We want to add a belt-driven rodless linear actuator to the catalogue: a carriage running along a beam, with 304.8 mm (12 in) of stroke. Small machine builders, test labs and workshops would buy it bare and fit their own servo. Reckon on 400 a year. It should cost us no more than €600 built, to sell at around €1,500.

It has to carry 268 kg lying level (2,629 N), take 1,517 N sideways at the payload face, push 667 N, and reach 1.2 m/s. Repeatability should be 0.05 mm. The motor is NEMA 34: 73.03 mm pilot, screws on a 69.6 mm square, 12.7 mm shaft 31.75 mm long, keyed or plain, 3.4 N m at 3,000 rpm. Customers' tooling fixes the payload face: 83.5 mm above the surface we bolt to, four M6 on 57.15 x 45.24 mm, and two 6 mm dowels midway along the long sides. It bolts down with M5 screws. Without the motor keep it under 720 mm long and 8.5 kg, so one person can fit it. Other equipment runs alongside, so up to 100 mm above the bolting surface nothing, motor included, may stand more than 110 mm from the centre line. Above the drive end there is free space.

These places are dusty and things get splashed, so IP44. Customers must be able to add end-of-travel switches without opening it, and change the belt without disturbing the guide. We have our own mills, lathes and grinders, and the usual outside firms for castings, forgings, extrusions, mouldings, sheet metal, springs, printed parts, heat treatment and plating.

**Design reasoning**

**What the loads ask for**

Three cases size the axis: 2,629 N down on the carriage, 1,517 N sideways at the payload face, and 667 N along the stroke. The payload face is fixed at 83.5 mm above the bolting surface, so guide, belt and seal must share that height.

**Balls on both sides of the belt**

Plain polymer pads are the cheapest guide. At a friction coefficient of 0.2 they would drag 0.2 × 2,629 = 526 N, most of the thrust. A bought profile rail runs well, but wants the middle of the beam, where the belt is gripped. Beside a 34 mm wide carriage, an 18 mm belt pulls 26 mm off centre and twists the guide by 667 × 0.026 = 17 N m at every start.

I put one ball row each side of the belt. Each has twelve loaded 6 mm balls, so a level load gives 2,629 / 24 = 110 N a ball. Contact stress is estimated at 1,600 MPa, and 2,200 on an end ball with the side load as well, which aluminium cannot take, so the balls run between hardened 100Cr6 rails and races. The rails are bonded into milled seats in the tube.

Extrusions and bonded seats vary. A wedge with 8° flanks therefore spreads the races, and shims set its height: 0.05 mm of shim moves each race 0.05 × tan 8° = 0.007 mm.

**An aluminium beam with a slot**

The tube is 6063-T6, 55.6 mm wide and 491.8 mm long: 304.8 of stroke, 30 of overtravel at each end, 115 of belt bracket and two bumpers 6 mm proud. One die forms the chamber, the belt's return tunnel and the T-slots for feet and switches. A steel beam of this section would add over 5 kg and break the mass limit.

The wall behind the upper side slot is 7.9 mm thick, because the balls pry the chamber apart. Its stress under side load is estimated at 63 MPa, to be tested at the grease port too, where 6.6 mm is left.

**Getting the load past the seal**

A 34 × 0.15 mm stainless band closes the slot, held by magnet strips. Bellows would take length from the stroke at both ends. The band must pass through the carriage, and only 8.8 mm lies between the tube's crown and the payload face.

The band rises 6.5 mm over an acetal ramp, bent no tighter than R30: 190,000 × 0.15 / 60 = 475 MPa, about half the yield of full-hard 301; its bending life is to be tested. Below it, a bridge joins the stem to the two payload lands. Each side carries 1,315 N at 12.6 mm, or 16.6 N m. The bridge is 72 mm long, 5.7 mm thick in the middle and about 4.2 mm on average, so bending is 16,600 / (72 × 4.2² / 6) = 78 MPa. 6061-T6 yields at about 276 MPa. The cover above is only 0.4 mm thick, to leave that height to the bridge.

**Choosing the ratio**

A 16-tooth HTD 5M pulley moves the carriage 80 mm a turn. Its pitch radius is 12.73 mm, so 667 N needs 8.5 N m. I allow 1.06 N m for breakaway and 95% belt efficiency.

- 2:1 needs 9.56 / 2 / 0.95 = 5.0 N m; the motor gives 3.4.
- 4:1 gives 3,000 / 4 / 60 × 80 = 1,000 mm/s, which is too slow.
- 3:1 needs 3.35 N m and gives 1,333 mm/s.

A planetary gearbox and motor in line with the drive shaft would stand out past 110 mm. A belt reduction with 20 and 60 teeth lets the motor fold back over the drive head. Laid outward, its housing would make the unit about 825 mm long, so it points up.

The input pulley clamps on the motor's own shaft and needs no bearings. A slotted motor plate tensions its belt.

**Drive shaft and idler**

The drive shaft is 42CrMo4 in a 6002 and a 6201 bearing. At the 12.67 mm stub, torsion is 16 × 9,560 / (π × 12.67³) = 24 MPa before the keyway's notch and the belts' bending, still to be worked out. The main pulley is pressed over a knurl: a keyway would leave only 2 mm of metal under its teeth. The 60-tooth pulley has room for a key, with a set screw on it. That key must fit closely: 0.02 mm of play at the shaft's surface is 0.02 × 12.73 / 6.34 = 0.04 mm at the carriage.

When the pull goes round the far end, both strands load the idler with 2 × 667 = 1,334 N plus preload. Two needle bearings of 14 mm outside diameter fit under the teeth. Two screws draw the idler's steel yoke outward to tension the belt.

**Gripping the belt from above**

One toothed plate holds both belt ends, eleven teeth each: 667 / (11 × 1.8) = 34 N per cm of tooth. Only eight mesh on the drive pulley: 667 / (8 × 1.8) = 46 N. The belt's maker must confirm that at speed, or the belt must be wider. Its two screws come down through the carriage, so the belt is changed with the carriage on its rails. Two magnets in the plate work switches in the side slots.

**Where the cost aim decides**

The drive end needs bearing plates and the idler end only thin covers. I make one head for both, milled from 6061 billet: 800 alike a year with one set of fixtures. A casting would need its own tooling and still be machined on every joining face.

Tube, housing, carriage and feet start as extrusions. The ball returns need 3,200 halves a year, enough for a mould. Flat covers are laser-cut. Belts, bearings, balls, dowels and screws are bought.

**Cables**

The unit has none. Motor, brake, switches and their wiring are the customer's.

**Order of assembly**

1. Bond port cup, magnet strips and rails into the tube, and load the slot nuts.
2. Fill each race with balls, peg on its end turns and clip its retainer. Build the carriage with shims to suit this tube.
3. Fit the idler head and slack yoke. Lay the belt clamp on the chamber floor and the belt's ends in its teeth, roll the carriage over and draw the clamp up.
4. Lay ramp and band; add shoes, cover and end caps. Fit the drive head and clamp the band.
5. Fit drive shaft and bearing plates, tension the belt, close the idler head, then add the reduction and feet. Heads, bearing plates, idler covers, housing and housing caps go on a bead of silicone round their openings.

**Check against the brief**

- Stroke: met, 304.8 mm, with 30 mm of overtravel to the bumper at each end. Without it, full stroke would touch both, and a runaway at the motor's 3,000 rpm would bring 268 × 1.333² / 2 = 238 J to a bumper: no shock absorber for that fits in the 17 mm between belt and slot. The catalogue therefore calls for absorbers on the customer's machine, placed to stop the load itself. They start at the ends of the stroke, have 25 mm of travel, and take at least 238 + 667 × 0.025 = 255 J each. That leaves 5 mm before the bumpers.
- 2,629 N down and 1,517 N sideways: to be tested. The bridge has a nominal factor of about 3.5 under the level load; ball and tube stresses are estimates.
- 667 N thrust: to be tested. The motor has only about 1% to spare, and breakaway is an estimate: above 3.4 × 3 × 0.95 − 8.5 = 1.2 N m, seal drag or guide preload must come down.
- Speed: met with light loads, 1.33 m/s at 3,000 rpm, but missed with 268 kg aboard: 667 N then needs 0.29 m to reach 1.2 m/s, which leaves no room to stop. To be settled before release: will the buyer accept 1.2 m/s up to 667 × 0.3048 / 1.2² = 141 kg in motion?
- Repeatability: to be tested; it hangs on the fit of the 60-tooth pulley's key, and on the belt clamp not slipping in its 0.1 mm of play. The main belt's teeth also have 3.2 − 2.98 = 0.22 mm of room in their grooves, so reversing can miss 0.05 mm. Will the buyer take 0.05 mm from one side only? If not, both belts need closer-fitting teeth.
- IP44: not met yet. Heads, bearing plates, idler covers, housing and housing caps are bedded in silicone. Fitting the motor opens the housing, so a tube of silicone goes in the box, and the customer runs a bead round motor, motor plate and housing cover, and fills the plate's slots, once the belt is tensioned. The lock screws' holes run right through the idler head. Left open on the far side, they would let splashes past the tension screws, which leave 4.5 − 4 = 0.5 mm: enough to stop the 1 mm test wire, but not water. So each tension screw is locked from both sides, and threadlocker seals the threads. The test must also splash the carriage's sides, which clear the tube by 0.5 mm where the band is lifted off the slot. That won't stop water either: they need sealing lips, which aren't in the model yet. In the far bearing plate's 27 mm bore only the sealed bearing keeps water out, so that must be splashed too; if it leaks, it needs a cap.
- Motor and payload faces: met: 73.06 mm pilot, 69.6 mm square, 12.72 mm bore; 82 + 1.5 = 83.5 mm to the payload face, drilled as asked.
- M5 bolting: met, with 5.5 mm holes in four feet.
- Length: met, 709 mm of 720 over housing and end plug.
- Mass: not shown. The 7.9 kg with feet is an estimate, close under 8.5, so a unit must be weighed before release.
- Side room: met, 99.4 mm of 110 to the housing's cover screw; motor and plate stay 163 − 48 = 115 mm up.
- Switches: the slots are there; sensing is to be tested. The grease port interrupts one upper slot, 2 mm from where the magnet stands at the drive end of the stroke, so the switch for that end goes in the other.
- Belt change: met by the layout.
- Cost: not costed; it must be priced against the €600 first. The shared head, extrusions and moulded returns serve it.

Weak spots: the 60-tooth pulley reaches below the heads' base, so its housing, with its cap screws, hangs 17 mm below the feet, and the bolting surface must stop short of it; the buyer has yet to be asked. The belt can be driven backward, so upright use needs a motor with a brake. If a belt snaps that brake holds nothing, so an upright load also needs a spring-applied brake of its own, outside the beam. The catalogue allows upright use only with both. The feet hold the tube by screw friction, and if that slips the tube could settle 0.45 mm: 0.25 in the feet's holes and 0.2 in the slots. Their grip is to be worked out with the load at one end; if it falls short, they need a ledge under the tube.

design.py (build123d, millimetres) builds the pieces and their assembly, and ends with product, the parts list, where each made piece names the folder of its shop programs. Its other words: bodies: what moves as one, the first standing still; joins: how the copies of a body hold; joints: a tree, each at 0 in the pose drawn; flexible: thin and springy; stops: copies that meet at the end of a range; couples: gears, screws, belts and cables; order: each copy with the way it comes from, and how far; show: about six seconds of the product at work; stands: false if it is held, hung or bolted down; mounted: what a wall, door or bench holds; hosted: borne by the machine named in part_of; bends: pressed aside as the other moves; part_of: the larger machine; carries: the load of its use; yearly: how many are made in a year; spec: the ratings, loads, sizes and flows of such a product; tools: tool points with their payload. Part 1 of 2:

FILE: design.py
"""Belt-driven rodless actuator, size 10, 304.8 stroke, with a 3:1 belt reduction for a 34-frame motor.

X runs along the stroke from the tube's drive end. Heights (_Z) count from the base of the heads;
distances that end in _OUT count from the centre line toward the reduction.
"""
from functools import cache
from math import acos, asin, cos, degrees, pi, radians, sin, sqrt, tan

from build123d import *


STROKE, OVERTRAVEL = 304.8, 30  # the overtravel, at each end, is for shock absorbers on the customer's machine
LEAD_IN, REAM_STOCK, REAM_SHORT = 0.5, 0.2, 0.6
PITCH = {3: 0.5, 4: 0.7, 5: 0.8, 6: 1.0}  # ISO metric coarse
CLEAR = {3: 3.4, 4: 4.5, 5: 5.5, 6: 6.6}
CBORE = {3: 6.2, 4: 7.6, 5: 10}
DOWEL_D, DOWEL_L, DOWEL_DEPTH, DOWEL_TIGHT = 4, 12, 6.5, 0.02  # ISO 2338, pressed into one piece and a slip fit in the other

# Tube
TUBE_L, TUBE_W, TUBE_EDGE_R = 491.8, 55.6, 0.4
TUBE_BOTTOM_Z, SHOULDER_Z, CROWN_Z, CROWN_W = 1.6, 70.2, 73.2, 36
SLOT_MOUTH, SLOT_LIP, SLOT_W, SLOT_DEPTH = 7, 2.4, 10, 7.2
ROOT_R = 1.5  # in the side slots and the chamber, at the root of the walls that the balls pry apart
SLOT_Z = (20.7, 46.1)
BOTTOM_SLOT_Y = 12.7
NOTCH_L, NOTCH_DEPTH, TUBE_THREAD = 19, 3.4, 12
LINE_Z, LINE_R = 55.6, 0.5
GAP_W, LIP_Z, LIP_BEVEL = 22, 69.2, 1.8  # the slot under the band; its edges are bevelled to pass the carrier's haunches
CHAMBER_W, CHAMBER_Z, LEDGE_Z = 25.4, 38, 56.5  # leaves 7.9 of wall behind the upper slot: 63 MPa at the rated side load
TUNNEL_W, TUNNEL_H, TUNNEL_Z = 22, 11, 26.5  # the belt's return way
STRIP_W, STRIP_T, STRIP_Y = 3.5, 1.5, 14.5  # magnet strips
PORT_X, PORT_Z, PORT_D, PORT_DEPTH, PORT_HOLE = 117.7, 45.8, 19, 8.5, 7.8
CUP_WALL, CUP_PLAY = 1, 0.06
GREASE_INLET, GREASE_MOUTH, GREASE_WAY = 2.5, 4, 2  # from the port through the belt clamp and the bracket to both return passages

# Ball guide
BALL_D, BALL_Y, BALL_Z, BALL_PITCH, BALL_ROW = 6, 18.5, 62, 6.05, 12
FLANK_R = 3.15  # gothic arches that touch the balls at 45 degrees: 1600 MPa under 2629 N, 2200 on an end ball with the side load as well
FLANK_OFF = (FLANK_R - BALL_D / 2) / sqrt(2)  # of each flank's axis from the balls', both ways
RACE_EASE, RAIL_EASE = ((1.2, 0.25), (6, 0.03)), ((3, 0.4),)  # (length, relief) at a track's ends: the balls take up their load gradually
TRACK_H, TRACK_GAP, RELIEF_W, RACE_RELIEF, RAIL_RELIEF = 9, 2, 2, 3.4, 4.7  # the reliefs' floors count from the balls' centres
RAIL_T, RAIL_L, RAIL_R, BOND = 5.5, TUBE_L - 0.8, 0.5, 0.2  # the rails' tracks are milled and polished, not form-ground
SEAT_PLAY, GLUE_W, GLUE_T = 0.05, 5, 0.4  # a milled seat, with a channel in its back for an elastic adhesive
TURN_R, TURN_BALL_AT, TURN_D, PASSAGE_D, PASSAGE_MOUTH = 4.5, (47, 133), 6.4, 6.3, 0.2
RAIL_Y, RACE_Y, TURN_Y, RETURN_Y = BALL_Y + TRACK_GAP / 2, BALL_Y - TRACK_GAP / 2, BALL_Y - TURN_R, BALL_Y - 2 * TURN_R
RACE_L, RACE_TOP_Z, RACE_BOTTOM_Z = 73, BALL_Z + TRACK_H / 2, BALL_Z - TRACK_H / 2
WEDGE_W, WEDGE_H, WEDGE_L, WEDGE_ANGLE = 10, 6, 70, 8
SHIM_D, SHIM_T = 8, (TRACK_H - WEDGE_H) / 2  # the wedge's stop, chosen in steps of 0.05 (0.007 a side) for a preload of 150 to 400 N a row
WEDGE_SCREW_X, WEDGE_SEAT_Z, BRACKET_SCREW_X, BRACKET_SEAT_Z = 9.5, 69, 20, 70.4
THRUST_PIN_D, THRUST_PIN_L, THRUST_PIN_PLAY = 6, 20, 0.02  # takes the belt's pull from the bracket, and side loads from the wedge, to the carrier
RETURN_L, RETURN_H, RETURN_SIDES, DRAFT = 11, 4.4, (4.8, RAIL_Y - 0.5), 1
PEG_D, PEG_L, PEG_DEPTH, PEG_Z, PEG_PLAY = 2, 2.5, 3, 2.6, 0.15  # the end turns are pegged to their race, and follow it when the wedge spreads it
FINGER_X, FINGER_R = (3.2, 8.5), 2.7
WIRE_D, WIRE_R, WIRE_GAP, WIRE_PLAY, HOOK_Y, HOOK_L = 1, 1.5, 0.15, 0.1, 8, 3.5  # the retainer runs outside the loaded balls, in the rail's relief
WIRE_X, WIRE_Y = RACE_L / 2 + RETURN_L - WIRE_PLAY - WIRE_D / 2, BALL_Y + BALL_D / 2 + WIRE_GAP + WIRE_D / 2

# Carrier
CARRIER_L, CARRIER_TOP_Z, LAND_EDGE_Z, WEB_Z = 92.1, 82, 72, 73.7
MOUNT_X, MOUNT_Y, PIN_D, PIN_DEPTH = 57.15, 45.24, 6.03, 6.4
RECESS_W, COVER_Z, COVER_T, COVER_TAB, COVER_PLAY = 36.8, 80.1, 0.4, 3.5, 0.5  # a thin cover leaves the height to the bridge
CHANNEL_W, ARCH_L, STEM_END_Z, CHANNEL_R = 34.8, 72, 72, 1.6
STEM_W, FOOTING_W, FOOTING_Z = 20, 34, 68.6
HAUNCH_R = 4  # blends the stem into the bridge that carries the lands
CAP_T, CAP_TOP_Z, CAP_EDGE_Z, WIPER_L, WIPER_ROOT, WIPER_TIP = 5.75, 81.8, 70.9, 4, 3.6, 0.9
LIP_GAP = 0.3  # the cap's lip ploughs chips off the band; the oiled felt under it wipes
FELT_X, FELT_L, FELT_W, FELT_T, FELT_SQUEEZE = 6.25, 2.5, 34.6, 2, 0.3
CAP_POCKET_W, CAP_POCKET, CAP_SCREW_Y, CAP_SCREW_Z, CAP_SEAT, CAP_THREAD = 37.8, 3.75, 23.2, 77.4, 3.75, 8
BAND_W, BAND_T, BAND_TAIL = 34, 0.15, 11
BAND_RISE, BAND_RAMP, BAND_R = 6.5, 47, 30  # the band's way through the carrier
ARCH_R = (BAND_RAMP**2 + BAND_RISE**2) / (2 * BAND_RISE) - BAND_R
ARCH_Z, BAND_TOP_Z = CROWN_Z + BAND_RISE - 0.05, CROWN_Z + BAND_T
RAMP_W, RAMP_T, RAMP_PROUD, RAMP_PLAY, RAMP_PEG = 14, 1.3, 0.25, 0.2, 2.5  # the band slides on acetal, clear of the carrier
SHOE_NOSE, SHOE_HEEL, SHOE_H, SHOE_EAR_W, SHOE_EAR_L = 7.5, 2.4, 3, 37, 3.1  # nose and heel count from the foot of the band's arch
SOLE_R = 25  # the nose curves up a little tighter than the band, and leads it in
SPRING_D, SPRING_WIRE, SPRING_COILS, SPRING_FREE, SPRING_SEAT = 4, 0.5, 4, 7.6, 1.5
SPRING_X, SPRING_L = -0.8, COVER_Z - BAND_TOP_Z - SPRING_SEAT  # near the middle of the sole, where the end cap backs the cover

# Belts and pulleys, HTD 5M
BELT_PITCH, CORD, BELT_BACK, TOOTH_H, TOOTH_R = 5, 0.57, 1.17, 2.06, 1.49
GROOVE_H, GROOVE_R, TIP_R = 2.16, 1.6, 0.4
MAIN_TEETH, MAIN_W, MAIN_CENTRES, AXLE_Z = 16, 18, 590, 38.1
INPUT_TEETH, OUTPUT_TEETH, REDUCTION_BELT_L, REDUCTION_W = 20, 60, 455, 15


def pitch_r(teeth):
    return teeth * BELT_PITCH / (2 * pi)


_half = REDUCTION_BELT_L / 4 - pi * (pitch_r(OUTPUT_TEETH) + pitch_r(INPUT_TEETH)) / 4
REDUCTION_CENTRES = _half + sqrt(_half**2 - (pitch_r(OUTPUT_TEETH) - pitch_r(INPUT_TEETH)) ** 2 / 2)
BELT_LAND_Z, BELT_BACK_Z = AXLE_Z + pitch_r(MAIN_TEETH) - CORD, AXLE_Z + pitch_r(MAIN_TEETH) + BELT_BACK

# Belt bracket and clamp
GRIP_TEETH, GRIP_T, GRIP_SQUEEZE, GRIP_EDGE = 11, 8, 0.1, 0.3
GRIP_SCREW_X, GRIP_SEAT_Z = 6 * BELT_PITCH, 70.9  # the screws come from above, through a hole punched in the middle of each gripped end
TONGUE_W, TONGUE_TOP_Z, TONGUE_PLAY = 4.8, 53, 0.1  # the clamp's tongue rises between the belt's ends and keys into the bracket
BRACKET_L, BRACKET_W, BRACKET_TOP_Z = (2 * GRIP_TEETH + 1) * BELT_PITCH, 24, 65
BRACKET_BAY, BELT_WAY, KEY_SLOT_Z = RACE_L + 2 * RETURN_L + 0.2, MAIN_W + 0.4, TONGUE_TOP_Z + TONGUE_PLAY
GREASE_REACH = BRACKET_W / 2 + RETURN_Y + GREASE_WAY / 4  # the inlet ends under the far riser
MAGNET_D, MAGNET_T, MAGNET_X = 4, 6, 12.5
BUMPER_D, BUMPER_SEAT = 12, 6
BUMPER_PROUD = (TUBE_L - STROKE - BRACKET_L) / 2 - OVERTRAVEL
CARRIER_X = BUMPER_PROUD + OVERTRAVEL + BRACKET_L / 2

# Heads
HEAD_L, HEAD_H, HEAD_W, FLANGE_L, BODY_W, HEAD_R = 94.6, 79.4, 57.2, 20.6, 38.1, 6.35
AXLE_X = (FLANGE_L + HEAD_L) / 2
POCKET_X0, POCKET_X1, POCKET_H, POCKET_R = 21.6, 82, 52, 6.5
WINDOW_W, WINDOW_H, WINDOW_R = 26, 32, 4.5
HEAD_SCREW_Y, HEAD_SCREW_Z, HEAD_SEAT_X = 23.8, (11.5, 54.3), 15
HEAD_DOWEL_Y, HEAD_DOWEL_Z = 22, 33.4
SIDE_SCREW_X, SIDE_SCREW_Z, SIDE_THREAD = 46, 66, 12
TENSION_Z, LOCK_X, SINK = 11.1, 87.1, 4.2
PLUG_HOLE, PLUG_D, PLUG_TIGHT = 9.5, 14, 0.3
CLAMP_L, CLAMP_SCREW_Y, CLAMP_SET_Y, CLAMP_RELIEF, CLAMP_THREAD, STEP_L = 12, 22.5, 9, 0.5, 9.5, 12.2
SHEET_T, COVER_INSET, LOCK_HOLE = 1.5, 0.3, 4.2

# Idler
IDLER_X = MAIN_CENTRES - AXLE_X - TUBE_L
YOKE_T, YOKE_R, YOKE_W, YOKE_H, YOKE_REACH, YOKE_NOSE, YOKE_HOLE = 4, 7.5, 37.6, 32, 32, 11, 5  # the covers keep it square
IDLER_BEARING, IDLER_W, IDLER_LEAD_IN = (10, 14, 12), 24, 0.3  # two HK 1012 RS needle bearings, seals outward
IDLER_SHAFT_D, YOKE_EYE, IDLER_SEAT = 10, 9.97, 13.97  # the shaft is the needles' raceway and is pressed into the yoke; R6 for light metal
IDLER_HUB_D, FLARE_D, FLARE = 18, 25, 0.5  # the flanges' seats; their faces fall away outside the teeth
IDLER_WASHER_D, IDLER_FLOAT = 22, 0.6
IDLER_WASHER_T = (YOKE_W - 2 * YOKE_T - IDLER_W - IDLER_FLOAT) / 2

# Drive shaft and bearing plates
DRIVE_BEARING, PLATE_SEAT, PLATE_BORE, END_FLOAT = (15, 32, 9), 8, 27, 0.2  # 6002
TAIL_BEARING, SPACER_D = (12, 32, 10), 17  # 6201: the pulley passes over its seat
PLATE_T, PLATE_L = (HEAD_W - BODY_W) / 2, HEAD_L - FLANGE_L - 2 * COVER_INSET
PLATE_PATTERN, PILOT_D, PILOT_BORE, PILOT_DEPTH = 47.14, 52, 43, 2  # NEMA 23 screw square; set screws shut the far plate's holes
BEARING_OUT = (BODY_W - END_FLOAT) / 2 + PLATE_SEAT - DRIVE_BEARING[2]
PULLEY_W, COLLAR_D, DRIVE_FLANGE_D, SEAT_FIT = MAIN_W + 1, 19, 30, 0.008
COLLAR_OUT, TAIL_OUT = PULLEY_W / 2 + SHEET_T, BEARING_OUT + DRIVE_BEARING[2] - TAIL_BEARING[2]
PULLEY_BORE, PULLEY_TIGHT, KNURL_L = 12.7, 0.03, 15  # pressed over a straight knurl; the press alone holds 38 N m
STUB_D, STUB_ROOT_OUT, STUB_END_OUT, SHAFT_TAIL, SLIP = 12.7, 29.5, 76.1, 27.5, 0.03
STUB_KEY, STUB_KEY_OUT = (4, 36, 2.5), 50.5  # DIN 6885: width, length, depth in the shaft
KEY_FLOOR = STUB_D / 2 - STUB_KEY[2]

# Reduction
HOUSING_W, HOUSING_D, HOUSING_BOTTOM_Z, HOUSING_TOP_Z, HOUSING_R = 127, 65.9, -17, 217.7, 3
HOUSING_H, HOUSING_MID_Z = HOUSING_TOP_Z - HOUSING_BOTTOM_Z - 2 * SHEET_T, (HOUSING_TOP_Z + HOUSING_BOTTOM_Z) / 2
BACK_T, SIDE_T, POST, POST_INSET, LEDGE_W, LEDGE_T = 8, 4, 10, 5, 3, 3
RING_BORE, RING_SEAT = 44, 4
FRONT_W, FRONT_T, FRONT_GAP, STANDOFF_D = 111.6, 3, 0.4, 12
STANDOFF_L, STANDOFF_THREAD, POST_THREAD = HOUSING_D - BACK_T - FRONT_T, 14, 8
INPUT_Z = AXLE_Z + REDUCTION_CENTRES
TEETH_OUT, TEETH_W = 40.5, REDUCTION_W + 2  # the belt's middle lies on a motor shaft 31.75 long
HUB_D, HUB_END_OUT, HUB_SCREW_OUT, WEB_HOLES, WEB_HOLE_D, WEB_HOLE_R = 30, 75, 64, 6, 16, 30
MOTOR_PLATE_W, MOTOR_PLATE_H, MOTOR_PLATE_T, MOTOR_PLATE_R = 112, 90, 8, 6
MOTOR_PILOT, MOTOR_PATTERN, MOTOR_BORE, MOTOR_KEY = 73.06, 69.6, 12.72, (3.2, 7.9)  # NEMA 34 with a 12.7 shaft, keyed or plain
MOTOR_WINDOW, TAKE_UP, PLATE_SCREW_X, PLATE_SCREW_Z = 46, 6, 100, 56  # passes the motor's pulley with its collar
SHAFT_COLLAR, COLLAR_SCREW_R, COLLAR_JAW, SLIT_W = (18, 36, 13), 13, 5, 1  # squeezes the input pulley's slit nose onto the motor's shaft
INPUT_SEAT_D, INPUT_FLANGE_D, INPUT_END_OUT = 20, 36, 62
NOSE_ROOT_OUT = TEETH_OUT - SHEET_T - 0.1
INPUT_START_OUT, CLIP_OUT = NOSE_ROOT_OUT - SHAFT_COLLAR[2], TEETH_OUT + TEETH_W + SHEET_T
CLIP_T, CLIP_GROOVE, SHAFT_CLIP_D, CLIP_W, CLIP_LUG = 1.2, 1.3, 19, 2.6, 4  # DIN 471 20

# Feet
FOOT_X, FOOT_L, FOOT_W, FOOT_H, FOOT_T, FOOT_Z = (49, 435), 70, 19, 28, 4, -1.5
FOOT_SCREWS, FOOT_HOLES, FOOT_HOLE_Y = 38.1, 57.15, 12.7
NUT_L, NUT_H, NUT_TONGUE = 16.8, 6.4, 2.2

LIFT = 1.65 - HOUSING_BOTTOM_Z  # the housing's lower screws are the lowest point
SIDES = (-1, 1)
LOW, HIGH = (Align.CENTER, Align.CENTER, Align.MIN), (Align.CENTER, Align.CENTER, Align.MAX)
UP, DOWN, RIGHT, LEFT, BACK, FRONT = (0, 0, 1), (0, 0, -1), (1, 0, 0), (-1, 0, 0), (0, 1, 0), (0, -1, 0)


def grid(a, b):
    """The corners of a centred rectangle."""
    return [(i * a / 2, j * b / 2) for i in SIDES for j in SIDES]


HEAD_SCREWS = [(s * HEAD_SCREW_Y, z) for s in SIDES for z in HEAD_SCREW_Z]
HEAD_DOWELS = [(s * HEAD_DOWEL_Y, HEAD_DOWEL_Z) for s in SIDES]
SIDE_SCREWS = [(AXLE_X + a, HEAD_H / 2 + b) for a, b in grid(SIDE_SCREW_X, SIDE_SCREW_Z)]
SIDE_DOWELS = [(AXLE_X, HEAD_H / 2 + s * SIDE_SCREW_Z / 2) for s in SIDES]
POSTS = [(a, b - HOUSING_D / 2) for a, b in grid(HOUSING_W - 2 * POST_INSET, HOUSING_D - 2 * POST_INSET)]
STEM_SCREWS = [(4, WEDGE_SCREW_X, WEDGE_SEAT_Z, CBORE[4]), (5, BRACKET_SCREW_X, BRACKET_SEAT_Z, CBORE[5]), (4, GRIP_SCREW_X, GRIP_SEAT_Z, 8)]
ARCH_CUTS = [(CHANNEL_W, RAMP_PROUD), (RAMP_W + RAMP_PLAY, RAMP_T)]  # width, and depth under the ramp's face


# Features that many pieces share


def on(normal, points):
    """Places on a face that looks along normal."""
    return Locations(*[Plane(p, z_dir=normal).location for p in points])


def hole(d, depth):
    Cylinder(d / 2, depth, align=HIGH, mode=Mode.SUBTRACT)


def tapped(d, depth):
    """A blind thread, drilled three pitches deeper."""
    hole(d, depth)
    hole(d - PITCH[d], depth + 3 * PITCH[d])


def reamed(d, depth):
    """A blind dowel hole, drilled a little deeper than it is reamed."""
    hole(d, depth)
    hole(round(d - REAM_STOCK, 1), depth + REAM_SHORT)


def lead_in(d, size=LEAD_IN):
    Cone(d / 2, d / 2 + size, size, align=HIGH, mode=Mode.SUBTRACT)


def symmetric(half):
    """An outline from its right half."""
    return half + [(-a, b) for a, b in reversed(half) if a]


def outline(points, mode=Mode.ADD):
    area = sum(a * d - b * c for (a, b), (c, d) in zip(points, points[1:] + points[:1]))
    Polygon(*(points if area > 0 else points[::-1]), align=None, mode=mode)


def turned(profile):
    """A solid of revolution about Z from (radius, z) corners."""
    with BuildPart() as piece:
        with BuildSketch(Plane.XZ):
            outline(profile)
        revolve(axis=Axis.Z)
    return piece.part


def sleeve(bore, outside, length, edge=0):
    with BuildPart() as piece:
        with BuildSketch():
            Circle(outside / 2)
            Circle(bore / 2, mode=Mode.SUBTRACT)
        extrude(amount=length)
        if edge:
            chamfer(piece.edges().filter_by(GeomType.CIRCLE), edge)
    return piece.part


def keyway(width, reach, z0, z1):
    with Locations((0, 0, z0)):
        Box(reach, width, z1 - z0, align=(Align.MIN, Align.CENTER, Align.MIN), mode=Mode.SUBTRACT)


def key_reach(bore, key):
    """From the axis to the floor of the hub's keyway."""
    return bore / 2 + key[0] - key[2] + 0.1


def track_profile(length, ease):
    """(radius, x) along one flank of a track."""
    end = length / 2
    spots = [end, *(end - run for run, _ in ease)]
    half = list(zip([*(FLANK_R + relief for _, relief in ease), FLANK_R], spots))
    return [(r, -x) for r, x in half] + half[::-1]


def track(centre, way, length, ease, floor):
    """The room of a gothic arch along X, with its relief. The balls run at y = centre, and the metal lies toward way."""
    with BuildPart() as room:
        for s, mode in zip(SIDES, (Mode.ADD, Mode.INTERSECT)):
            axis = Axis((0, centre - way * FLANK_OFF, s * FLANK_OFF), RIGHT)
            with BuildSketch(Plane(axis.position, RIGHT, (0, 0, -way))):
                outline([(-length / 2, 0), *[(x, r) for r, x in track_profile(length, ease)], (length / 2, 0)])
            revolve(axis=axis, mode=mode)
        with BuildSketch(Plane.YZ):
            with Locations((centre, 0)):
                SlotOverall(2 * floor, RELIEF_W)
        extrude(amount=length / 2, both=True)
    return room.part


@cache
def pulley_section(teeth):
    """Pulley stock, with a tooth on +X."""
    tip, step = pitch_r(teeth) - CORD, 360 / teeth
    hollow, knuckle, apart = tip - GROOVE_H + GROOVE_R, tip - TIP_R, GROOVE_R + TIP_R
    spread = degrees(acos((hollow**2 + knuckle**2 - apart**2) / (2 * hollow * knuckle)))

    def polar(r, angle):
        return Vector(r, 0).rotate(Axis.Z, angle)

    with BuildSketch() as section:
        with BuildLine():
            for a in ((k + 0.5) * step for k in range(teeth)):
                flanks = [(polar(hollow, a) * TIP_R + polar(knuckle, a + s * spread) * GROOVE_R) / apart for s in SIDES]
                RadiusArc(polar(tip, a - spread), flanks[0], -TIP_R)
                ThreePointArc(flanks[0], polar(tip - GROOVE_H, a), flanks[1])
                RadiusArc(flanks[1], polar(tip, a + spread), -TIP_R)
                RadiusArc(polar(tip, a + spread), polar(tip, a + step - spread), -tip)
        make_face()
    return section.sketch


# Tube, rails and band


@cache
def tube_section(stock=0):
    """As extruded, with stock in the rails' seats."""
    side, back, floor, roof = TUBE_W / 2, RAIL_Y + RAIL_T, RACE_BOTTOM_Z + stock, RACE_TOP_Z + SEAT_PLAY - stock
    slot = symmetric([(SLOT_MOUTH / 2, 0), (SLOT_MOUTH / 2, SLOT_LIP), (SLOT_W / 2, SLOT_LIP), (SLOT_W / 2, SLOT_DEPTH)])
    with BuildSketch() as section:
        outline(symmetric([(side, TUBE_BOTTOM_Z), (side, SHOULDER_Z), (CROWN_W / 2, CROWN_Z)]))
        outline(symmetric([(CHAMBER_W / 2, CHAMBER_Z), (CHAMBER_W / 2, LEDGE_Z), (RAIL_Y, LEDGE_Z),
                           (RAIL_Y, LIP_Z), (GAP_W / 2, LIP_Z), (GAP_W / 2, CROWN_Z - LIP_BEVEL), (GAP_W / 2 + LIP_BEVEL, CROWN_Z)]), Mode.SUBTRACT)
        for s in SIDES:
            for z in SLOT_Z:
                outline([(s * (side - deep), z + across) for across, deep in slot], Mode.SUBTRACT)
            outline([(s * BOTTOM_SLOT_Y + across, TUBE_BOTTOM_Z + deep) for across, deep in slot], Mode.SUBTRACT)
            with Locations((s * STRIP_Y, CROWN_Z)):
                Rectangle(STRIP_W + BOND, 2 * (STRIP_T + BOND), mode=Mode.SUBTRACT)
        roots = [v for v in section.vertices() if abs(abs(v.X) - side + SLOT_DEPTH) < 1e-6 or abs(v.Y - CHAMBER_Z) < 1e-6]
        fillet([v for v in section.vertices() if v not in roots], TUBE_EDGE_R)
        fillet([v for v in section.vertices() if any(v.distance(root) < 1e-6 for root in roots)], ROOT_R)
        outline(symmetric([(back - stock, floor), (back - stock, roof)]), Mode.SUBTRACT)
        with Locations((0, BALL_Z)):
            RectangleRounded(2 * (back + GLUE_T), GLUE_W, TUBE_EDGE_R, mode=Mode.SUBTRACT)
        with Locations((0, TUNNEL_Z)):
            RectangleRounded(TUNNEL_W, TUNNEL_H, 3, mode=Mode.SUBTRACT)
        with Locations(*[(s * side, LINE_Z) for s in SIDES]):
            Circle(LINE_R, mode=Mode.SUBTRACT)
    return section.sketch


def make_tube():
    with BuildPart() as tube:
        extrude(Plane.YZ * tube_section(), TUBE_L, dir=RIGHT)
        slots = [Plane((0, s * TUBE_W / 2, z), RIGHT, (0, s, 0)) for s in SIDES for z in SLOT_Z]
        slots += [Plane((0, s * BOTTOM_SLOT_Y, TUBE_BOTTOM_Z), RIGHT, DOWN) for s in SIDES]
        with BuildSketch(*slots):  # the lips are cut back at both ends, to load nuts
            with Locations((0, 0), (TUBE_L, 0)):
                SlotCenterToCenter(2 * NOTCH_L, SLOT_W)
        extrude(amount=-NOTCH_DEPTH, mode=Mode.SUBTRACT)
        with on(FRONT, [(PORT_X, -TUBE_W / 2, PORT_Z)]):
            hole(PORT_D, PORT_DEPTH)
            hole(4, TUBE_W / 2)
        for x, normal in ((0, LEFT), (TUBE_L, RIGHT)):
            with on(normal, [(x, y, z) for y, z in HEAD_SCREWS]):
                tapped(4, TUBE_THREAD)
            with on(normal, [(x, y, z) for y, z in HEAD_DOWELS]):
                hole(DOWEL_D - DOWEL_TIGHT, DOWEL_DEPTH)
    return tube.part


def make_port_cup():
    r, inside = (PORT_D - CUP_PLAY) / 2, PORT_D / 2 - CUP_WALL
    return turned([(PORT_HOLE / 2, 0), (r - LEAD_IN, 0), (r, LEAD_IN), (r, PORT_DEPTH), (inside, PORT_DEPTH), (inside, CUP_WALL), (PORT_HOLE / 2, CUP_WALL)])


def make_rail():
    with BuildPart() as rail:
        with BuildSketch(Plane.YZ):
            with Locations((RAIL_T / 2, 0)):
                RectangleRounded(RAIL_T, TRACK_H, RAIL_R)
        extrude(amount=RAIL_L / 2, both=True)
        add(track(-TRACK_GAP / 2, 1, RAIL_L, RAIL_EASE, RAIL_RELIEF), mode=Mode.SUBTRACT)
    return rail.part


def make_band():
    """Flat strip, drawn as it lies over the carrier's arch."""
    turn = asin(BAND_RAMP / (BAND_R + ARCH_R))
    with BuildPart() as band:
        with BuildSketch(Plane.XZ):
            with BuildLine():
                for t in (0, BAND_T):
                    foot = [(s * BAND_RAMP, t) for s in SIDES]
                    knee = [(s * (ARCH_R + t) * sin(turn), BAND_RISE - ARCH_R + (ARCH_R + t) * cos(turn)) for s in SIDES]
                    Line((-CARRIER_X - BAND_TAIL, t), foot[0])
                    TangentArc(foot[0], knee[0], tangent=(1, 0))
                    ThreePointArc(knee[0], (0, BAND_RISE + t), knee[1])
                    TangentArc(foot[1], knee[1], tangent=(-1, 0))
                    Line(foot[1], (TUBE_L - CARRIER_X + BAND_TAIL, t))
                for x in (-CARRIER_X - BAND_TAIL, TUBE_L - CARRIER_X + BAND_TAIL):
                    Line((x, 0), (x, BAND_T))
            make_face()
        extrude(amount=BAND_W / 2, both=True)
    return band.part


def make_band_clamp():
    high = HEAD_H - CROWN_Z
    with BuildPart() as clamp:
        Box(CLAMP_L, HEAD_W, high, align=LOW)
        Box(CLAMP_L, BAND_W + 1, CLAMP_RELIEF, align=LOW, mode=Mode.SUBTRACT)
        with Locations(*[(0, s * CLAMP_SCREW_Y, high) for s in SIDES]):
            hole(CLEAR[4], high)
            hole(CBORE[4], SINK)
        with Locations(*[(0, s * CLAMP_SET_Y, high) for s in SIDES]):
            hole(4, high)
    return clamp.part


@cache
def foot_section():
    with BuildSketch() as section:
        outline([(0, 0), (0, FOOT_H), (-FOOT_T, FOOT_H), (-FOOT_T, FOOT_T), (-FOOT_W, FOOT_T), (-FOOT_W, 0)])
        fillet(section.vertices(), 0.6)
    return section.sketch


def make_foot():
    with BuildPart() as foot:
        extrude(Plane.YZ * foot_section(), FOOT_L / 2, both=True)
        with on(FRONT, [(s * FOOT_SCREWS / 2, -FOOT_T, SLOT_Z[0] - FOOT_Z) for s in SIDES]):
            hole(CLEAR[5], FOOT_T)
        with Locations(*[(s * FOOT_HOLES / 2, -FOOT_HOLE_Y, FOOT_T) for s in SIDES]):
            hole(CLEAR[5], FOOT_T)
    return foot.part


# Carrier


@cache
def carrier_section(stock=0):
    """As extruded, with stock under the footing."""
    side = TUBE_W / 2
    with BuildSketch() as section:
        outline(symmetric([(FOOTING_W / 2, RACE_TOP_Z - stock), (FOOTING_W / 2, FOOTING_Z), (STEM_W / 2, FOOTING_Z), (STEM_W / 2, WEB_Z),
                           (CROWN_W / 2, WEB_Z), (side, LAND_EDGE_Z), (side, CARRIER_TOP_Z), (RECESS_W / 2, CARRIER_TOP_Z),
                           (RECESS_W / 2, COVER_Z)]))
        fillet([v for v in section.vertices() if abs(v.X) == side or (abs(v.X), v.Y) == (STEM_W / 2, FOOTING_Z)], 0.5)
        fillet([v for v in section.vertices() if (abs(v.X), v.Y) == (STEM_W / 2, WEB_Z)], HAUNCH_R)
    return section.sketch


def make_carrier():
    with BuildPart() as carrier:
        extrude(Plane.YZ * carrier_section(), CARRIER_L / 2, both=True)
        for width, under in ARCH_CUTS:  # the band's way over the arch, and the ramp's groove in it
            with BuildSketch(Plane.XZ):
                with Locations((0, CARRIER_TOP_Z)):
                    Rectangle(CARRIER_L, CARRIER_TOP_Z - STEM_END_Z, align=(Align.CENTER, Align.MAX))
                with Locations((0, ARCH_Z - ARCH_R)):
                    Circle(ARCH_R - under, mode=Mode.SUBTRACT)
            extrude(amount=width / 2, both=True, mode=Mode.SUBTRACT)
        with BuildSketch(Plane.XY.offset(STEM_END_Z)):
            with Locations(*[(s * ARCH_L, 0) for s in SIDES]):
                RectangleRounded(ARCH_L, CHANNEL_W, CHANNEL_R)
        extrude(amount=CARRIER_TOP_Z - STEM_END_Z, mode=Mode.SUBTRACT)
        with Locations(*[(x, y, CARRIER_TOP_Z) for x, y in grid(MOUNT_X, MOUNT_Y)]):
            hole(6, CARRIER_TOP_Z - LAND_EDGE_Z)
        with Locations(*[(0, s * MOUNT_Y / 2, CARRIER_TOP_Z) for s in SIDES]):
            reamed(PIN_D, PIN_DEPTH)
        for d, x, seat, head in STEM_SCREWS:
            with Locations(*[(s * x, 0, CARRIER_TOP_Z) for s in SIDES]):
                hole(CLEAR[d], CARRIER_TOP_Z - RACE_TOP_Z)
                hole(head, CARRIER_TOP_Z - seat)
        with Locations((0, 0, CARRIER_TOP_Z)):
            hole(THRUST_PIN_D - DOWEL_TIGHT, CARRIER_TOP_Z - RACE_TOP_Z)
        for s in SIDES:
            with on((s, 0, 0), [(s * CARRIER_L / 2, k * CAP_SCREW_Y, CAP_SCREW_Z) for k in SIDES]):
                tapped(3, CAP_THREAD)
    return carrier.part


def make_band_ramp():  # z counts from its crown; the peg goes into the thrust pin's hole
    with BuildPart() as ramp:
        with BuildSketch(Plane.XZ):
            with Locations((0, -ARCH_R)):
                Circle(ARCH_R)
                Circle(ARCH_R - RAMP_T, mode=Mode.SUBTRACT)
            Rectangle(ARCH_L, ARCH_R, mode=Mode.INTERSECT)
        extrude(amount=RAMP_W / 2, both=True)
        with Locations((0, 0, -RAMP_T / 2)):
            Cylinder((THRUST_PIN_D - RAMP_PLAY) / 2, RAMP_T / 2 + RAMP_PEG, align=HIGH)
        with on(DOWN, [(0, 0, -RAMP_T - RAMP_PEG)]):
            hole(THRUST_PIN_D / 2, RAMP_PEG)
    return ramp.part


def flank(z):
    """Half the wedge's width at z above the balls' plane."""
    return WEDGE_W / 2 - z * tan(radians(WEDGE_ANGLE))


def make_race():
    top = TRACK_H / 2
    with BuildPart() as race:
        with BuildSketch(Plane.YZ):
            outline([(flank(-top), -top), (RACE_Y, -top), (RACE_Y, top), (flank(top), top)])
            with Locations((RETURN_Y, 0)):
                Circle(PASSAGE_D / 2, mode=Mode.SUBTRACT)
        extrude(amount=RACE_L / 2, both=True)
        add(track(BALL_Y, -1, RACE_L, RACE_EASE, RACE_RELIEF), mode=Mode.SUBTRACT)
        for s in SIDES:
            with on((s, 0, 0), [(s * RACE_L / 2, RETURN_Y, 0)]):
                lead_in(PASSAGE_D, PASSAGE_MOUTH)
            with on((s, 0, 0), [(s * RACE_L / 2, TURN_Y, k * PEG_Z) for k in SIDES]):
                hole(PEG_D + PEG_PLAY, PEG_DEPTH)
        with on(DOWN, [(0, RETURN_Y, -top)]):
            hole(GREASE_WAY, top)
    return race.part


def make_wedge():
    top = WEDGE_H / 2
    with BuildPart() as wedge:
        with BuildSketch(Plane.YZ):
            outline(symmetric([(flank(-top), -top), (flank(top), top)]))
        extrude(amount=WEDGE_L / 2, both=True)
        for d, x in ((4, WEDGE_SCREW_X), (CLEAR[5], BRACKET_SCREW_X), (CLEAR[4], GRIP_SCREW_X)):
            with Locations(*[(s * x, 0, top) for s in SIDES]):
                hole(d, WEDGE_H)
        with Locations((0, 0, top)):
            hole(THRUST_PIN_D + THRUST_PIN_PLAY, WEDGE_H)
    return wedge.part


@cache
def return_hollows():
    """The turn, and the groove that the retainer hooks into."""
    slot, inner = WIRE_D + WIRE_PLAY, RETURN_L - WIRE_D - 1.5 * WIRE_PLAY
    with BuildPart() as hollows:
        with BuildSketch(Plane.YZ):
            with Locations((RETURN_Y, 0)):
                Circle(TURN_D / 2)
        revolve(axis=Axis((0, TURN_Y, 0), UP), revolution_arc=180)
        with BuildSketch():
            with Locations((RETURN_L - HOOK_L - slot, HOOK_Y - slot / 2)):
                Rectangle(RETURN_L, BALL_Y, align=Align.MIN)
            with Locations((inner, HOOK_Y + slot / 2)):
                RectangleRounded(RETURN_L, 2 * BALL_Y, WIRE_R - slot / 2, align=(Align.MAX, Align.MIN), mode=Mode.SUBTRACT)
        extrude(amount=slot / 2)
    return hollows.part


def make_ball_return():  # half of an end turn, split in the balls' plane; x counts from the race's end
    inner, outer = RETURN_SIDES
    with BuildPart() as half:
        with BuildSketch():
            with Locations((0, inner)):
                Rectangle(2 * RETURN_L, outer - inner, align=(Align.CENTER, Align.MIN))
        extrude(amount=RETURN_H, taper=DRAFT)
        split(bisect_by=Plane.YZ)
        with BuildSketch(Plane.YZ.offset(FINGER_X[0])):  # the finger that lifts the balls out of the rail's track
            with Locations((BALL_Y, 0)):
                Circle(FINGER_R)
            split(bisect_by=Plane.ZX)
        extrude(amount=FINGER_X[1] - FINGER_X[0])
        add(return_hollows(), mode=Mode.SUBTRACT)
        with on(LEFT, [(0, TURN_Y, PEG_Z)]):
            Cylinder(PEG_D / 2, PEG_L, align=LOW)
        chamfer(half.edges().group_by(Axis.X)[0], 0.3)
    return half.part


def make_mirrored_ball_return():  # the other half
    with BuildPart() as half:
        add(mirror(make_ball_return(), Plane.XY, mode=Mode.PRIVATE))
    return half.part


def make_ball_retainer():  # spring wire: it keeps the loaded balls in their race, and clips the end turns to it
    with BuildPart() as retainer:
        with BuildLine() as path:
            half = [(WIRE_X - HOOK_L, HOOK_Y), (WIRE_X, HOOK_Y), (WIRE_X, WIRE_Y)]
            FilletPolyline(*symmetric(half), radius=WIRE_R)
        with BuildSketch(Plane((*half[0], 0), z_dir=RIGHT)):
            Circle(WIRE_D / 2)
        sweep(path=path.wire())
    return retainer.part


def make_belt_bracket():
    end, bay, high = BRACKET_L / 2, BRACKET_BAY / 2, RACE_BOTTOM_Z - BELT_LAND_Z
    with BuildPart() as bracket:
        with BuildSketch(Plane.XZ):
            outline(symmetric([(end, BELT_LAND_Z), (end, BRACKET_TOP_Z), (bay, BRACKET_TOP_Z), (bay, RACE_BOTTOM_Z)]))
        extrude(amount=BRACKET_W / 2, both=True)
        with Locations((0, 0, BELT_BACK_Z - GRIP_SQUEEZE)):  # the way that centres both ends of the belt
            Box(BRACKET_L, BELT_WAY, high, align=HIGH, mode=Mode.SUBTRACT)
        with Locations((0, 0, KEY_SLOT_Z)):
            Box(TONGUE_W + 2 * TONGUE_PLAY, BRACKET_W, high, align=HIGH, mode=Mode.SUBTRACT)
        for d, x, y in ((5, BRACKET_SCREW_X, 0), (CLEAR[4], GRIP_SCREW_X, 0), (GREASE_WAY, 0, RETURN_Y)):
            with Locations(*[(s * x, s * y, RACE_BOTTOM_Z) for s in SIDES]):
                hole(d, high)
        with Locations((0, 0, RACE_BOTTOM_Z)):
            hole(THRUST_PIN_D + THRUST_PIN_PLAY, high)
    return bracket.part


def make_belt_clamp():  # one toothed plate for both ends of the belt; z counts from its lands
    port, side, top = PORT_Z - BELT_LAND_Z, BRACKET_W / 2, TONGUE_TOP_Z - BELT_LAND_Z
    with BuildPart() as clamp:
        with BuildSketch(Plane.XZ) as section:
            Rectangle(BRACKET_L, GRIP_T, align=(Align.CENTER, Align.MAX))
            with Locations(*[(s * (k + 1) * BELT_PITCH, 0) for s in SIDES for k in range(GRIP_TEETH)]):
                SlotOverall(2 * GROOVE_H, 2 * GROOVE_R, rotation=90, mode=Mode.SUBTRACT)
            chamfer(section.vertices().group_by(Axis.Y)[-1].sort_by(Axis.X)[1:-1], GRIP_EDGE)
            Rectangle(TONGUE_W, top, align=(Align.CENTER, Align.MIN))
        extrude(amount=side, both=True)
        with Locations(*[(s * GRIP_SCREW_X, 0) for s in SIDES]):
            hole(4, GRIP_T)
        with on(FRONT, [(0, -side, port)]):
            hole(GREASE_INLET, GREASE_REACH)
            lead_in(GREASE_INLET, (GREASE_MOUTH - GREASE_INLET) / 2)
        for s in SIDES:
            with Locations((0, s * RETURN_Y, top)):
                hole(GREASE_WAY, top - port)
            with on((0, s, 0), [(MAGNET_X, s * side, port)]):
                hole(MAGNET_D + BOND, MAGNET_T)
    return clamp.part


def cap_pocket():
    """Room for the shoe and the cover's end."""
    with BuildPart() as pocket:
        with BuildSketch(Plane.YZ):
            with Locations((0, COVER_Z + COVER_T + 0.1)):
                Rectangle(CAP_POCKET_W, CAP_TOP_Z - CAP_EDGE_Z, align=(Align.CENTER, Align.MAX))
        extrude(amount=CAP_POCKET, taper=DRAFT)
        fillet([e for e in pocket.edges() if e.center().X > 0.1], 0.5)
    return pocket.part


def felt_groove():
    with BuildPart() as groove:
        with BuildSketch(Plane.XY.offset(BAND_TOP_Z + FELT_T - FELT_SQUEEZE)):
            with Locations((FELT_X, 0)):
                RectangleRounded(FELT_L, FELT_W, 0.5)
        extrude(amount=-FELT_T)
    return groove.part


def make_wiper():
    with BuildPart() as wiper:
        with BuildSketch():
            RectangleRounded(FELT_L, FELT_W, 0.5)
        extrude(amount=FELT_T)
    return wiper.part


def make_end_cap():
    side, low = TUBE_W / 2, BAND_TOP_Z + LIP_GAP
    with BuildPart() as cap:
        with BuildSketch(Plane.YZ):
            outline(symmetric([(CROWN_W / 2, low), (side, CAP_EDGE_Z), (side, CAP_TOP_Z)]))
        extrude(amount=CAP_T + WIPER_L, taper=DRAFT)
        with BuildSketch(Plane.YZ.offset(CAP_T)):  # what stands above the wiper lip
            outline(symmetric([(CROWN_W / 2, low + WIPER_ROOT), (side, CAP_EDGE_Z + WIPER_ROOT), (side, CAP_TOP_Z + WIPER_ROOT)]))
        slope = Vector(WIPER_L, 0, WIPER_TIP - WIPER_ROOT)
        extrude(amount=1.1 * slope.length, dir=slope.normalized(), mode=Mode.SUBTRACT)
        add(cap_pocket(), mode=Mode.SUBTRACT)
        add(felt_groove(), mode=Mode.SUBTRACT)
        with on(RIGHT, [(CAP_T + WIPER_L, s * CAP_SCREW_Y, CAP_SCREW_Z) for s in SIDES]):
            hole(CLEAR[3], CAP_T + WIPER_L)
            hole(CBORE[3], CAP_T + WIPER_L - CAP_SEAT)
    return cap.part


def make_band_shoe():
    with BuildPart() as shoe:
        with BuildSketch(Plane.XZ):
            with Locations((0, SOLE_R)):
                Circle(SOLE_R)
            Rectangle(SHOE_NOSE, SHOE_H, align=(Align.MAX, Align.MIN), mode=Mode.INTERSECT)
            Rectangle(SHOE_HEEL, SHOE_H, align=Align.MIN)
        extrude(amount=SHOE_EAR_W / 2, both=True)
        with Locations(*[(SHOE_HEEL - SHOE_EAR_L, s * SHOE_EAR_W / 2) for s in SIDES]):  # leaves the ears
            Box(SHOE_NOSE, SHOE_EAR_W - BAND_W, SHOE_H, align=(Align.MAX, Align.CENTER, Align.MIN), mode=Mode.SUBTRACT)
        with Locations((SPRING_X, 0, SHOE_H)):
            hole(SPRING_D + 0.4, SHOE_H - SPRING_SEAT)
    return shoe.part


def make_shoe_spring():
    return sleeve(SPRING_D - 2 * SPRING_WIRE, SPRING_D, SPRING_L)


def make_carrier_cover():
    with BuildPart() as cover:
        with BuildSketch():
            RectangleRounded(CARRIER_L + 2 * COVER_TAB, RECESS_W - COVER_PLAY, 1)
        extrude(amount=COVER_T)
    return cover.part


# Heads and idler


def make_head():
    """Serves both ends: thin covers close it at the idler, bearing plates at the drive."""
    with BuildPart() as head:
        with BuildSketch(Plane.XZ) as side:
            Rectangle(HEAD_L, HEAD_H, align=Align.MIN)
            fillet(side.vertices().group_by(Axis.X)[-1], HEAD_R)
            with Locations(((POCKET_X0 + POCKET_X1) / 2, AXLE_Z)):
                RectangleRounded(POCKET_X1 - POCKET_X0, POCKET_H, POCKET_R, mode=Mode.SUBTRACT)
        extrude(amount=BODY_W / 2, both=True)
        Box(FLANGE_L, HEAD_W, HEAD_H, align=(Align.MIN, Align.CENTER, Align.MIN))
        with Locations((0, 0, CROWN_Z)):
            Box(STEP_L, HEAD_W, HEAD_H - CROWN_Z, align=(Align.MIN, Align.CENTER, Align.MIN), mode=Mode.SUBTRACT)
        with Locations(*[(CLAMP_L / 2, s * CLAMP_SCREW_Y, CROWN_Z) for s in SIDES]):
            tapped(4, CLAMP_THREAD)
        with BuildSketch(Plane.YZ):
            with Locations((0, AXLE_Z)):
                RectangleRounded(WINDOW_W, WINDOW_H, WINDOW_R)
        extrude(amount=POCKET_X0, mode=Mode.SUBTRACT)
        with on(LEFT, [(0, 0, BALL_Z)]):
            hole(BUMPER_D, BUMPER_SEAT)
        with on(LEFT, [(0, y, z) for y, z in HEAD_DOWELS]):
            reamed(DOWEL_D, DOWEL_DEPTH)
        with on(RIGHT, [(FLANGE_L, y, z) for y, z in HEAD_SCREWS]):
            hole(CLEAR[4], FLANGE_L)
            hole(CBORE[4], FLANGE_L - HEAD_SEAT_X)
        with on(RIGHT, [(HEAD_L, 0, AXLE_Z + s * TENSION_Z) for s in SIDES]):
            hole(CLEAR[4], HEAD_L - POCKET_X1)
            hole(CBORE[4], SINK)
        with on(RIGHT, [(HEAD_L, 0, AXLE_Z)]):
            hole(PLUG_HOLE, HEAD_L - POCKET_X1)
        for s in SIDES:
            with on((0, s, 0), [(x, s * BODY_W / 2, z) for x, z in SIDE_SCREWS]):
                tapped(4, SIDE_THREAD)
            with on((0, s, 0), [(x, s * BODY_W / 2, z) for x, z in SIDE_DOWELS]):
                reamed(DOWEL_D - DOWEL_TIGHT, DOWEL_DEPTH)
        with on(FRONT, [(LOCK_X, -BODY_W / 2, AXLE_Z + s * TENSION_Z) for s in SIDES]):
            hole(4, BODY_W)
    return head.part


def make_bumper():
    with BuildPart() as bumper:
        Cylinder(BUMPER_D / 2, BUMPER_SEAT + BUMPER_PROUD, align=LOW)
    return bumper.part

@cache
def idler_cover_blank():
    with BuildSketch() as blank:
        with Locations((AXLE_X, HEAD_H / 2)):
            Rectangle(PLATE_L, HEAD_H - 2 * COVER_INSET)
        fillet(blank.vertices().group_by(Axis.X)[-1], HEAD_R)
        with Locations(*SIDE_SCREWS):
            Circle(CLEAR[4] / 2, mode=Mode.SUBTRACT)
        with Locations(*[(LOCK_X, AXLE_Z + s * TENSION_Z) for s in SIDES]):
            Circle(LOCK_HOLE / 2, mode=Mode.SUBTRACT)
    return blank.sketch


def make_idler_cover():
    with BuildPart() as cover:
        extrude(idler_cover_blank(), SHEET_T, dir=UP)
    return cover.part


def make_yoke():
    """The idler's axis is Y; the web faces +X."""
    with BuildPart() as yoke:
        with BuildSketch() as plan:
            for wall, mode in ((0, Mode.ADD), (YOKE_T, Mode.SUBTRACT)):
                with Locations((-YOKE_REACH / 2, 0)):
                    RectangleRounded(3 * YOKE_REACH - 2 * wall, YOKE_W - 2 * wall, YOKE_R + YOKE_T - wall, mode=mode)
        extrude(amount=YOKE_H / 2, both=True)
        with BuildSketch(Plane.XZ):
            with Locations((YOKE_H / 2 - YOKE_NOSE, 0)):
                Circle(YOKE_H / 2)
                Rectangle(YOKE_REACH, YOKE_H, align=(Align.MIN, Align.CENTER))
            Circle(YOKE_EYE / 2, mode=Mode.SUBTRACT)
        extrude(amount=YOKE_W / 2, both=True, mode=Mode.INTERSECT)
        with on(RIGHT, [(YOKE_REACH, 0, s * TENSION_Z) for s in SIDES]):
            hole(4, YOKE_T)
        with on(RIGHT, [(YOKE_REACH, 0, 0)]):
            hole(YOKE_HOLE, YOKE_T)
    return yoke.part


def make_idler_shaft():
    with BuildPart() as shaft:
        Cylinder(IDLER_SHAFT_D / 2, YOKE_W)
        chamfer(shaft.edges().filter_by(GeomType.CIRCLE), LEAD_IN)
    return shaft.part


def make_idler_pulley():
    with BuildPart() as pulley:
        extrude(pulley_section(MAIN_TEETH), PULLEY_W / 2, both=True)
        Cylinder(IDLER_HUB_D / 2, IDLER_W)
        Cylinder(IDLER_SEAT / 2, IDLER_W, mode=Mode.SUBTRACT)
        for s in SIDES:
            with on((0, 0, s), [(0, 0, s * IDLER_W / 2)]):
                lead_in(IDLER_SEAT, IDLER_LEAD_IN)
    return pulley.part


def make_idler_flange():  # its face toward the belt lies on z = 0
    bore, rim, thick = (IDLER_HUB_D + SLIP) / 2, DRIVE_FLANGE_D / 2, (IDLER_W - PULLEY_W) / 2
    return turned([(bore, IDLER_LEAD_IN), (bore + IDLER_LEAD_IN, 0), (FLARE_D / 2, 0), (rim, FLARE), (rim, thick), (bore, thick)])


def make_idler_washer():  # a thrust face between the flanged pulley and the yoke's cheek
    return sleeve(IDLER_SHAFT_D + 0.2, IDLER_WASHER_D, IDLER_WASHER_T)


# Drive shaft


def make_bearing_plate():  # origin on the shaft's axis, in the face toward the head
    with BuildPart() as plate:
        with BuildSketch():
            with Locations((0, HEAD_H / 2 - AXLE_Z)):
                RectangleRounded(PLATE_L, HEAD_H, HEAD_R)
        extrude(amount=PLATE_T)
        with on(DOWN, [(0, 0, 0)]):
            hole(PLATE_BORE, PLATE_T)
            hole(DRIVE_BEARING[1], PLATE_SEAT)
            lead_in(DRIVE_BEARING[1])
        with BuildSketch(Plane.XY.offset(PLATE_T)):
            Circle(PILOT_D / 2)
            Circle(PILOT_BORE / 2, mode=Mode.SUBTRACT)
        extrude(amount=-PILOT_DEPTH, mode=Mode.SUBTRACT)
        with Locations(*[(x - AXLE_X, z - AXLE_Z, PLATE_T) for x, z in SIDE_SCREWS]):
            hole(CLEAR[4], PLATE_T)
            hole(CBORE[4], SINK)
        with Locations(*[(0, z - AXLE_Z, PLATE_T) for _, z in SIDE_DOWELS]):
            hole(DOWEL_D, PLATE_T)
        with Locations(*[(a, b, PLATE_T) for a, b in grid(PLATE_PATTERN, PLATE_PATTERN)]):
            hole(5, PLATE_T)
    return plate.part


def shaft_profile():
    tail, pulley, seat = (TAIL_BEARING[0] + SEAT_FIT) / 2, (PULLEY_BORE + PULLEY_TIGHT) / 2, (DRIVE_BEARING[0] + SEAT_FIT) / 2
    collar, stub, c = COLLAR_D / 2, (STUB_D - SLIP) / 2, LEAD_IN
    return [(0, -SHAFT_TAIL), (tail - c, -SHAFT_TAIL), (tail, c - SHAFT_TAIL), (tail, -COLLAR_OUT), (pulley, c - COLLAR_OUT), (pulley, COLLAR_OUT),
            (collar, COLLAR_OUT), (collar, BEARING_OUT), (seat, BEARING_OUT), (seat, STUB_ROOT_OUT - c), (seat - c, STUB_ROOT_OUT), (stub, STUB_ROOT_OUT),
            (stub, STUB_END_OUT - c), (stub - c, STUB_END_OUT), (0, STUB_END_OUT)]


def make_drive_shaft():  # knurled under the pulley
    width, length, _ = STUB_KEY
    with BuildPart() as shaft:
        with BuildSketch(Plane.XZ):
            outline(shaft_profile())
        revolve(axis=Axis.Z)
        with BuildSketch(Plane((KEY_FLOOR, 0, STUB_KEY_OUT), UP, RIGHT)):
            SlotOverall(length, width)
        extrude(amount=width, mode=Mode.SUBTRACT)
    return shaft.part


def make_drive_pulley():
    with BuildPart() as pulley:
        extrude(pulley_section(MAIN_TEETH), PULLEY_W / 2, both=True)
        for s in SIDES:
            with on((0, 0, s), [(0, 0, s * PULLEY_W / 2)]):
                hole(PULLEY_BORE, PULLEY_W)
                lead_in(PULLEY_BORE)
    return pulley.part


def make_drive_flange():  # passes over the knurl
    return sleeve(PULLEY_BORE + 0.5, DRIVE_FLANGE_D, SHEET_T)


def make_shaft_spacer():
    return sleeve(TAIL_BEARING[0] + 0.1, SPACER_D, TAIL_OUT - COLLAR_OUT, 0.3)


# Reduction


@cache
def housing_section():
    """Seen from above; the back lies on y = 0."""
    side, front, post = HOUSING_W / 2, -HOUSING_D, HOUSING_W / 2 - POST
    cover, ledge = FRONT_W / 2 + FRONT_GAP, FRONT_W / 2 - LEDGE_W
    with BuildSketch() as section:
        with Locations((0, front / 2)):
            RectangleRounded(HOUSING_W, HOUSING_D, HOUSING_R)
        outline(symmetric([(post, -BACK_T), (side - SIDE_T, -BACK_T - POST + SIDE_T), (side - SIDE_T, front + POST + LEDGE_T),
                           (ledge, front + FRONT_T + LEDGE_T), (ledge, front + FRONT_T), (cover, front + FRONT_T), (cover, front)]), Mode.SUBTRACT)
        fillet([v for v in section.vertices() if abs(v.X) < side - HOUSING_R - 0.1], 0.4)
    return section.sketch


def make_housing():
    low = HOUSING_BOTTOM_Z + SHEET_T
    with BuildPart() as housing:
        extrude(Plane.XY.offset(low) * housing_section(), HOUSING_H, dir=UP)
        with on(BACK, [(0, 0, AXLE_Z)]):
            hole(RING_BORE, BACK_T)
            hole(PILOT_D, RING_SEAT)
            lead_in(PILOT_D)
        with on(BACK, [(a, 0, AXLE_Z + b) for a, b in grid(PLATE_PATTERN, PLATE_PATTERN)]):
            hole(CLEAR[5], BACK_T)
        with on(BACK, [(0, 0, HOUSING_MID_Z)]):
            hole(CLEAR[6], BACK_T)
        with on(BACK, [(a, 0, INPUT_Z + b) for a, b in grid(PLATE_SCREW_X, PLATE_SCREW_Z)]):
            hole(5, BACK_T)
        with BuildSketch(Plane.XZ):
            with Locations((0, INPUT_Z)):
                SlotCenterToCenter(TAKE_UP, MOTOR_WINDOW, rotation=90)
        extrude(amount=BACK_T, mode=Mode.SUBTRACT)
        for z, normal in ((low, DOWN), (low + HOUSING_H, UP)):
            with on(normal, [(x, y, z) for x, y in POSTS]):
                tapped(3, POST_THREAD)
    return housing.part


@cache
def housing_cover_blank():
    with BuildSketch() as blank:
        RectangleRounded(FRONT_W, HOUSING_H - 2 * FRONT_GAP, 0.5)
        Circle(CLEAR[6] / 2, mode=Mode.SUBTRACT)
    return blank.sketch


def make_housing_cover():
    with BuildPart() as cover:
        extrude(housing_cover_blank(), FRONT_T, dir=UP)
    return cover.part


@cache
def housing_cap_blank():
    with BuildSketch() as blank:
        with Locations((0, -HOUSING_D / 2)):
            RectangleRounded(HOUSING_W, HOUSING_D, HOUSING_R)
        with Locations(*POSTS):
            Circle(CLEAR[3] / 2, mode=Mode.SUBTRACT)
    return blank.sketch


def make_housing_cap():
    with BuildPart() as cap:
        extrude(housing_cap_blank(), SHEET_T, dir=UP)
    return cap.part


def make_standoff():
    with BuildPart() as standoff:
        Cylinder(STANDOFF_D / 2, STANDOFF_L, align=LOW)
        chamfer(standoff.edges().filter_by(GeomType.CIRCLE), LEAD_IN)
        for z, normal in ((0, DOWN), (STANDOFF_L, UP)):
            with on(normal, [(0, 0, z)]):
                tapped(6, STANDOFF_THREAD)
    return standoff.part


def make_centring_ring():
    return sleeve(RING_BORE, PILOT_D - 0.06, PILOT_DEPTH + RING_SEAT - 0.2, LEAD_IN)


def make_output_pulley():  # z counts from the actuator's centre line
    with BuildPart() as pulley:
        extrude(Plane.XY.offset(TEETH_OUT) * pulley_section(OUTPUT_TEETH), TEETH_W, dir=UP)
        with Locations((0, 0, STUB_ROOT_OUT)):
            Cylinder(HUB_D / 2, HUB_END_OUT - STUB_ROOT_OUT, align=LOW)
        for z, normal in ((STUB_ROOT_OUT, DOWN), (HUB_END_OUT, UP)):
            with on(normal, [(0, 0, z)]):
                hole(STUB_D, HUB_END_OUT - STUB_ROOT_OUT)
                lead_in(STUB_D)
        keyway(STUB_KEY[0], key_reach(STUB_D, STUB_KEY), STUB_ROOT_OUT, HUB_END_OUT)
        with Locations((0, 0, TEETH_OUT + TEETH_W)), PolarLocations(WEB_HOLE_R, WEB_HOLES):
            hole(WEB_HOLE_D, TEETH_W)
        with on(RIGHT, [(HUB_D / 2, 0, HUB_SCREW_OUT)]):
            hole(4, (HUB_D - STUB_D) / 2)
    return pulley.part


def make_motor_plate():  # origin on the motor's axis, in the face toward the housing; +Z toward the motor
    with BuildPart() as plate:
        with BuildSketch():
            RectangleRounded(MOTOR_PLATE_W, MOTOR_PLATE_H, MOTOR_PLATE_R)
            with Locations(*grid(PLATE_SCREW_X, PLATE_SCREW_Z)):
                SlotCenterToCenter(TAKE_UP, CLEAR[5], rotation=90, mode=Mode.SUBTRACT)
            with Locations(*grid(MOTOR_PATTERN, MOTOR_PATTERN)):
                Circle(5 / 2, mode=Mode.SUBTRACT)
        extrude(amount=MOTOR_PLATE_T)
        with Locations((0, 0, MOTOR_PLATE_T)):
            hole(MOTOR_PILOT, MOTOR_PLATE_T)
            lead_in(MOTOR_PILOT)
    return plate.part


def make_input_pulley():  # it is clamped on the motor's own shaft; z counts from the actuator's centre line
    nose = SHAFT_COLLAR[0] - SLIP
    with BuildPart() as pulley:
        with Locations((0, 0, INPUT_START_OUT)):
            Cylinder(nose / 2, SHAFT_COLLAR[2], align=LOW)
        with Locations((0, 0, NOSE_ROOT_OUT)):
            Cylinder(INPUT_SEAT_D / 2, INPUT_END_OUT - NOSE_ROOT_OUT, align=LOW)
        rims = pulley.edges().filter_by(GeomType.CIRCLE).sort_by(Axis.Z)
        chamfer([rims[0], rims[-1]], LEAD_IN)
        extrude(Plane.XY.offset(TEETH_OUT) * pulley_section(INPUT_TEETH), TEETH_W, dir=UP)
        with BuildSketch(Plane.XY.offset(CLIP_OUT)):
            Circle(INPUT_SEAT_D / 2 + 1)
            Circle(SHAFT_CLIP_D / 2, mode=Mode.SUBTRACT)
        extrude(amount=CLIP_GROOVE, mode=Mode.SUBTRACT)
        with on(DOWN, [(0, 0, INPUT_START_OUT)]):
            hole(MOTOR_BORE, INPUT_END_OUT - INPUT_START_OUT)
            lead_in(MOTOR_BORE)
        keyway(*MOTOR_KEY, INPUT_START_OUT, INPUT_END_OUT)
        with Locations((0, 0, INPUT_START_OUT)):
            Box(INPUT_SEAT_D, SLIT_W, SHAFT_COLLAR[2], align=LOW, mode=Mode.SUBTRACT)
    return pulley.part


def make_input_flange():
    return sleeve(INPUT_SEAT_D + 0.25, INPUT_FLANGE_D, SHEET_T)


# Bought parts

SHAFT_TURN = -degrees((CARRIER_X + AXLE_X - BELT_PITCH / 2) % BELT_PITCH / pitch_r(MAIN_TEETH))  # puts the belt's teeth into the clamp's grooves
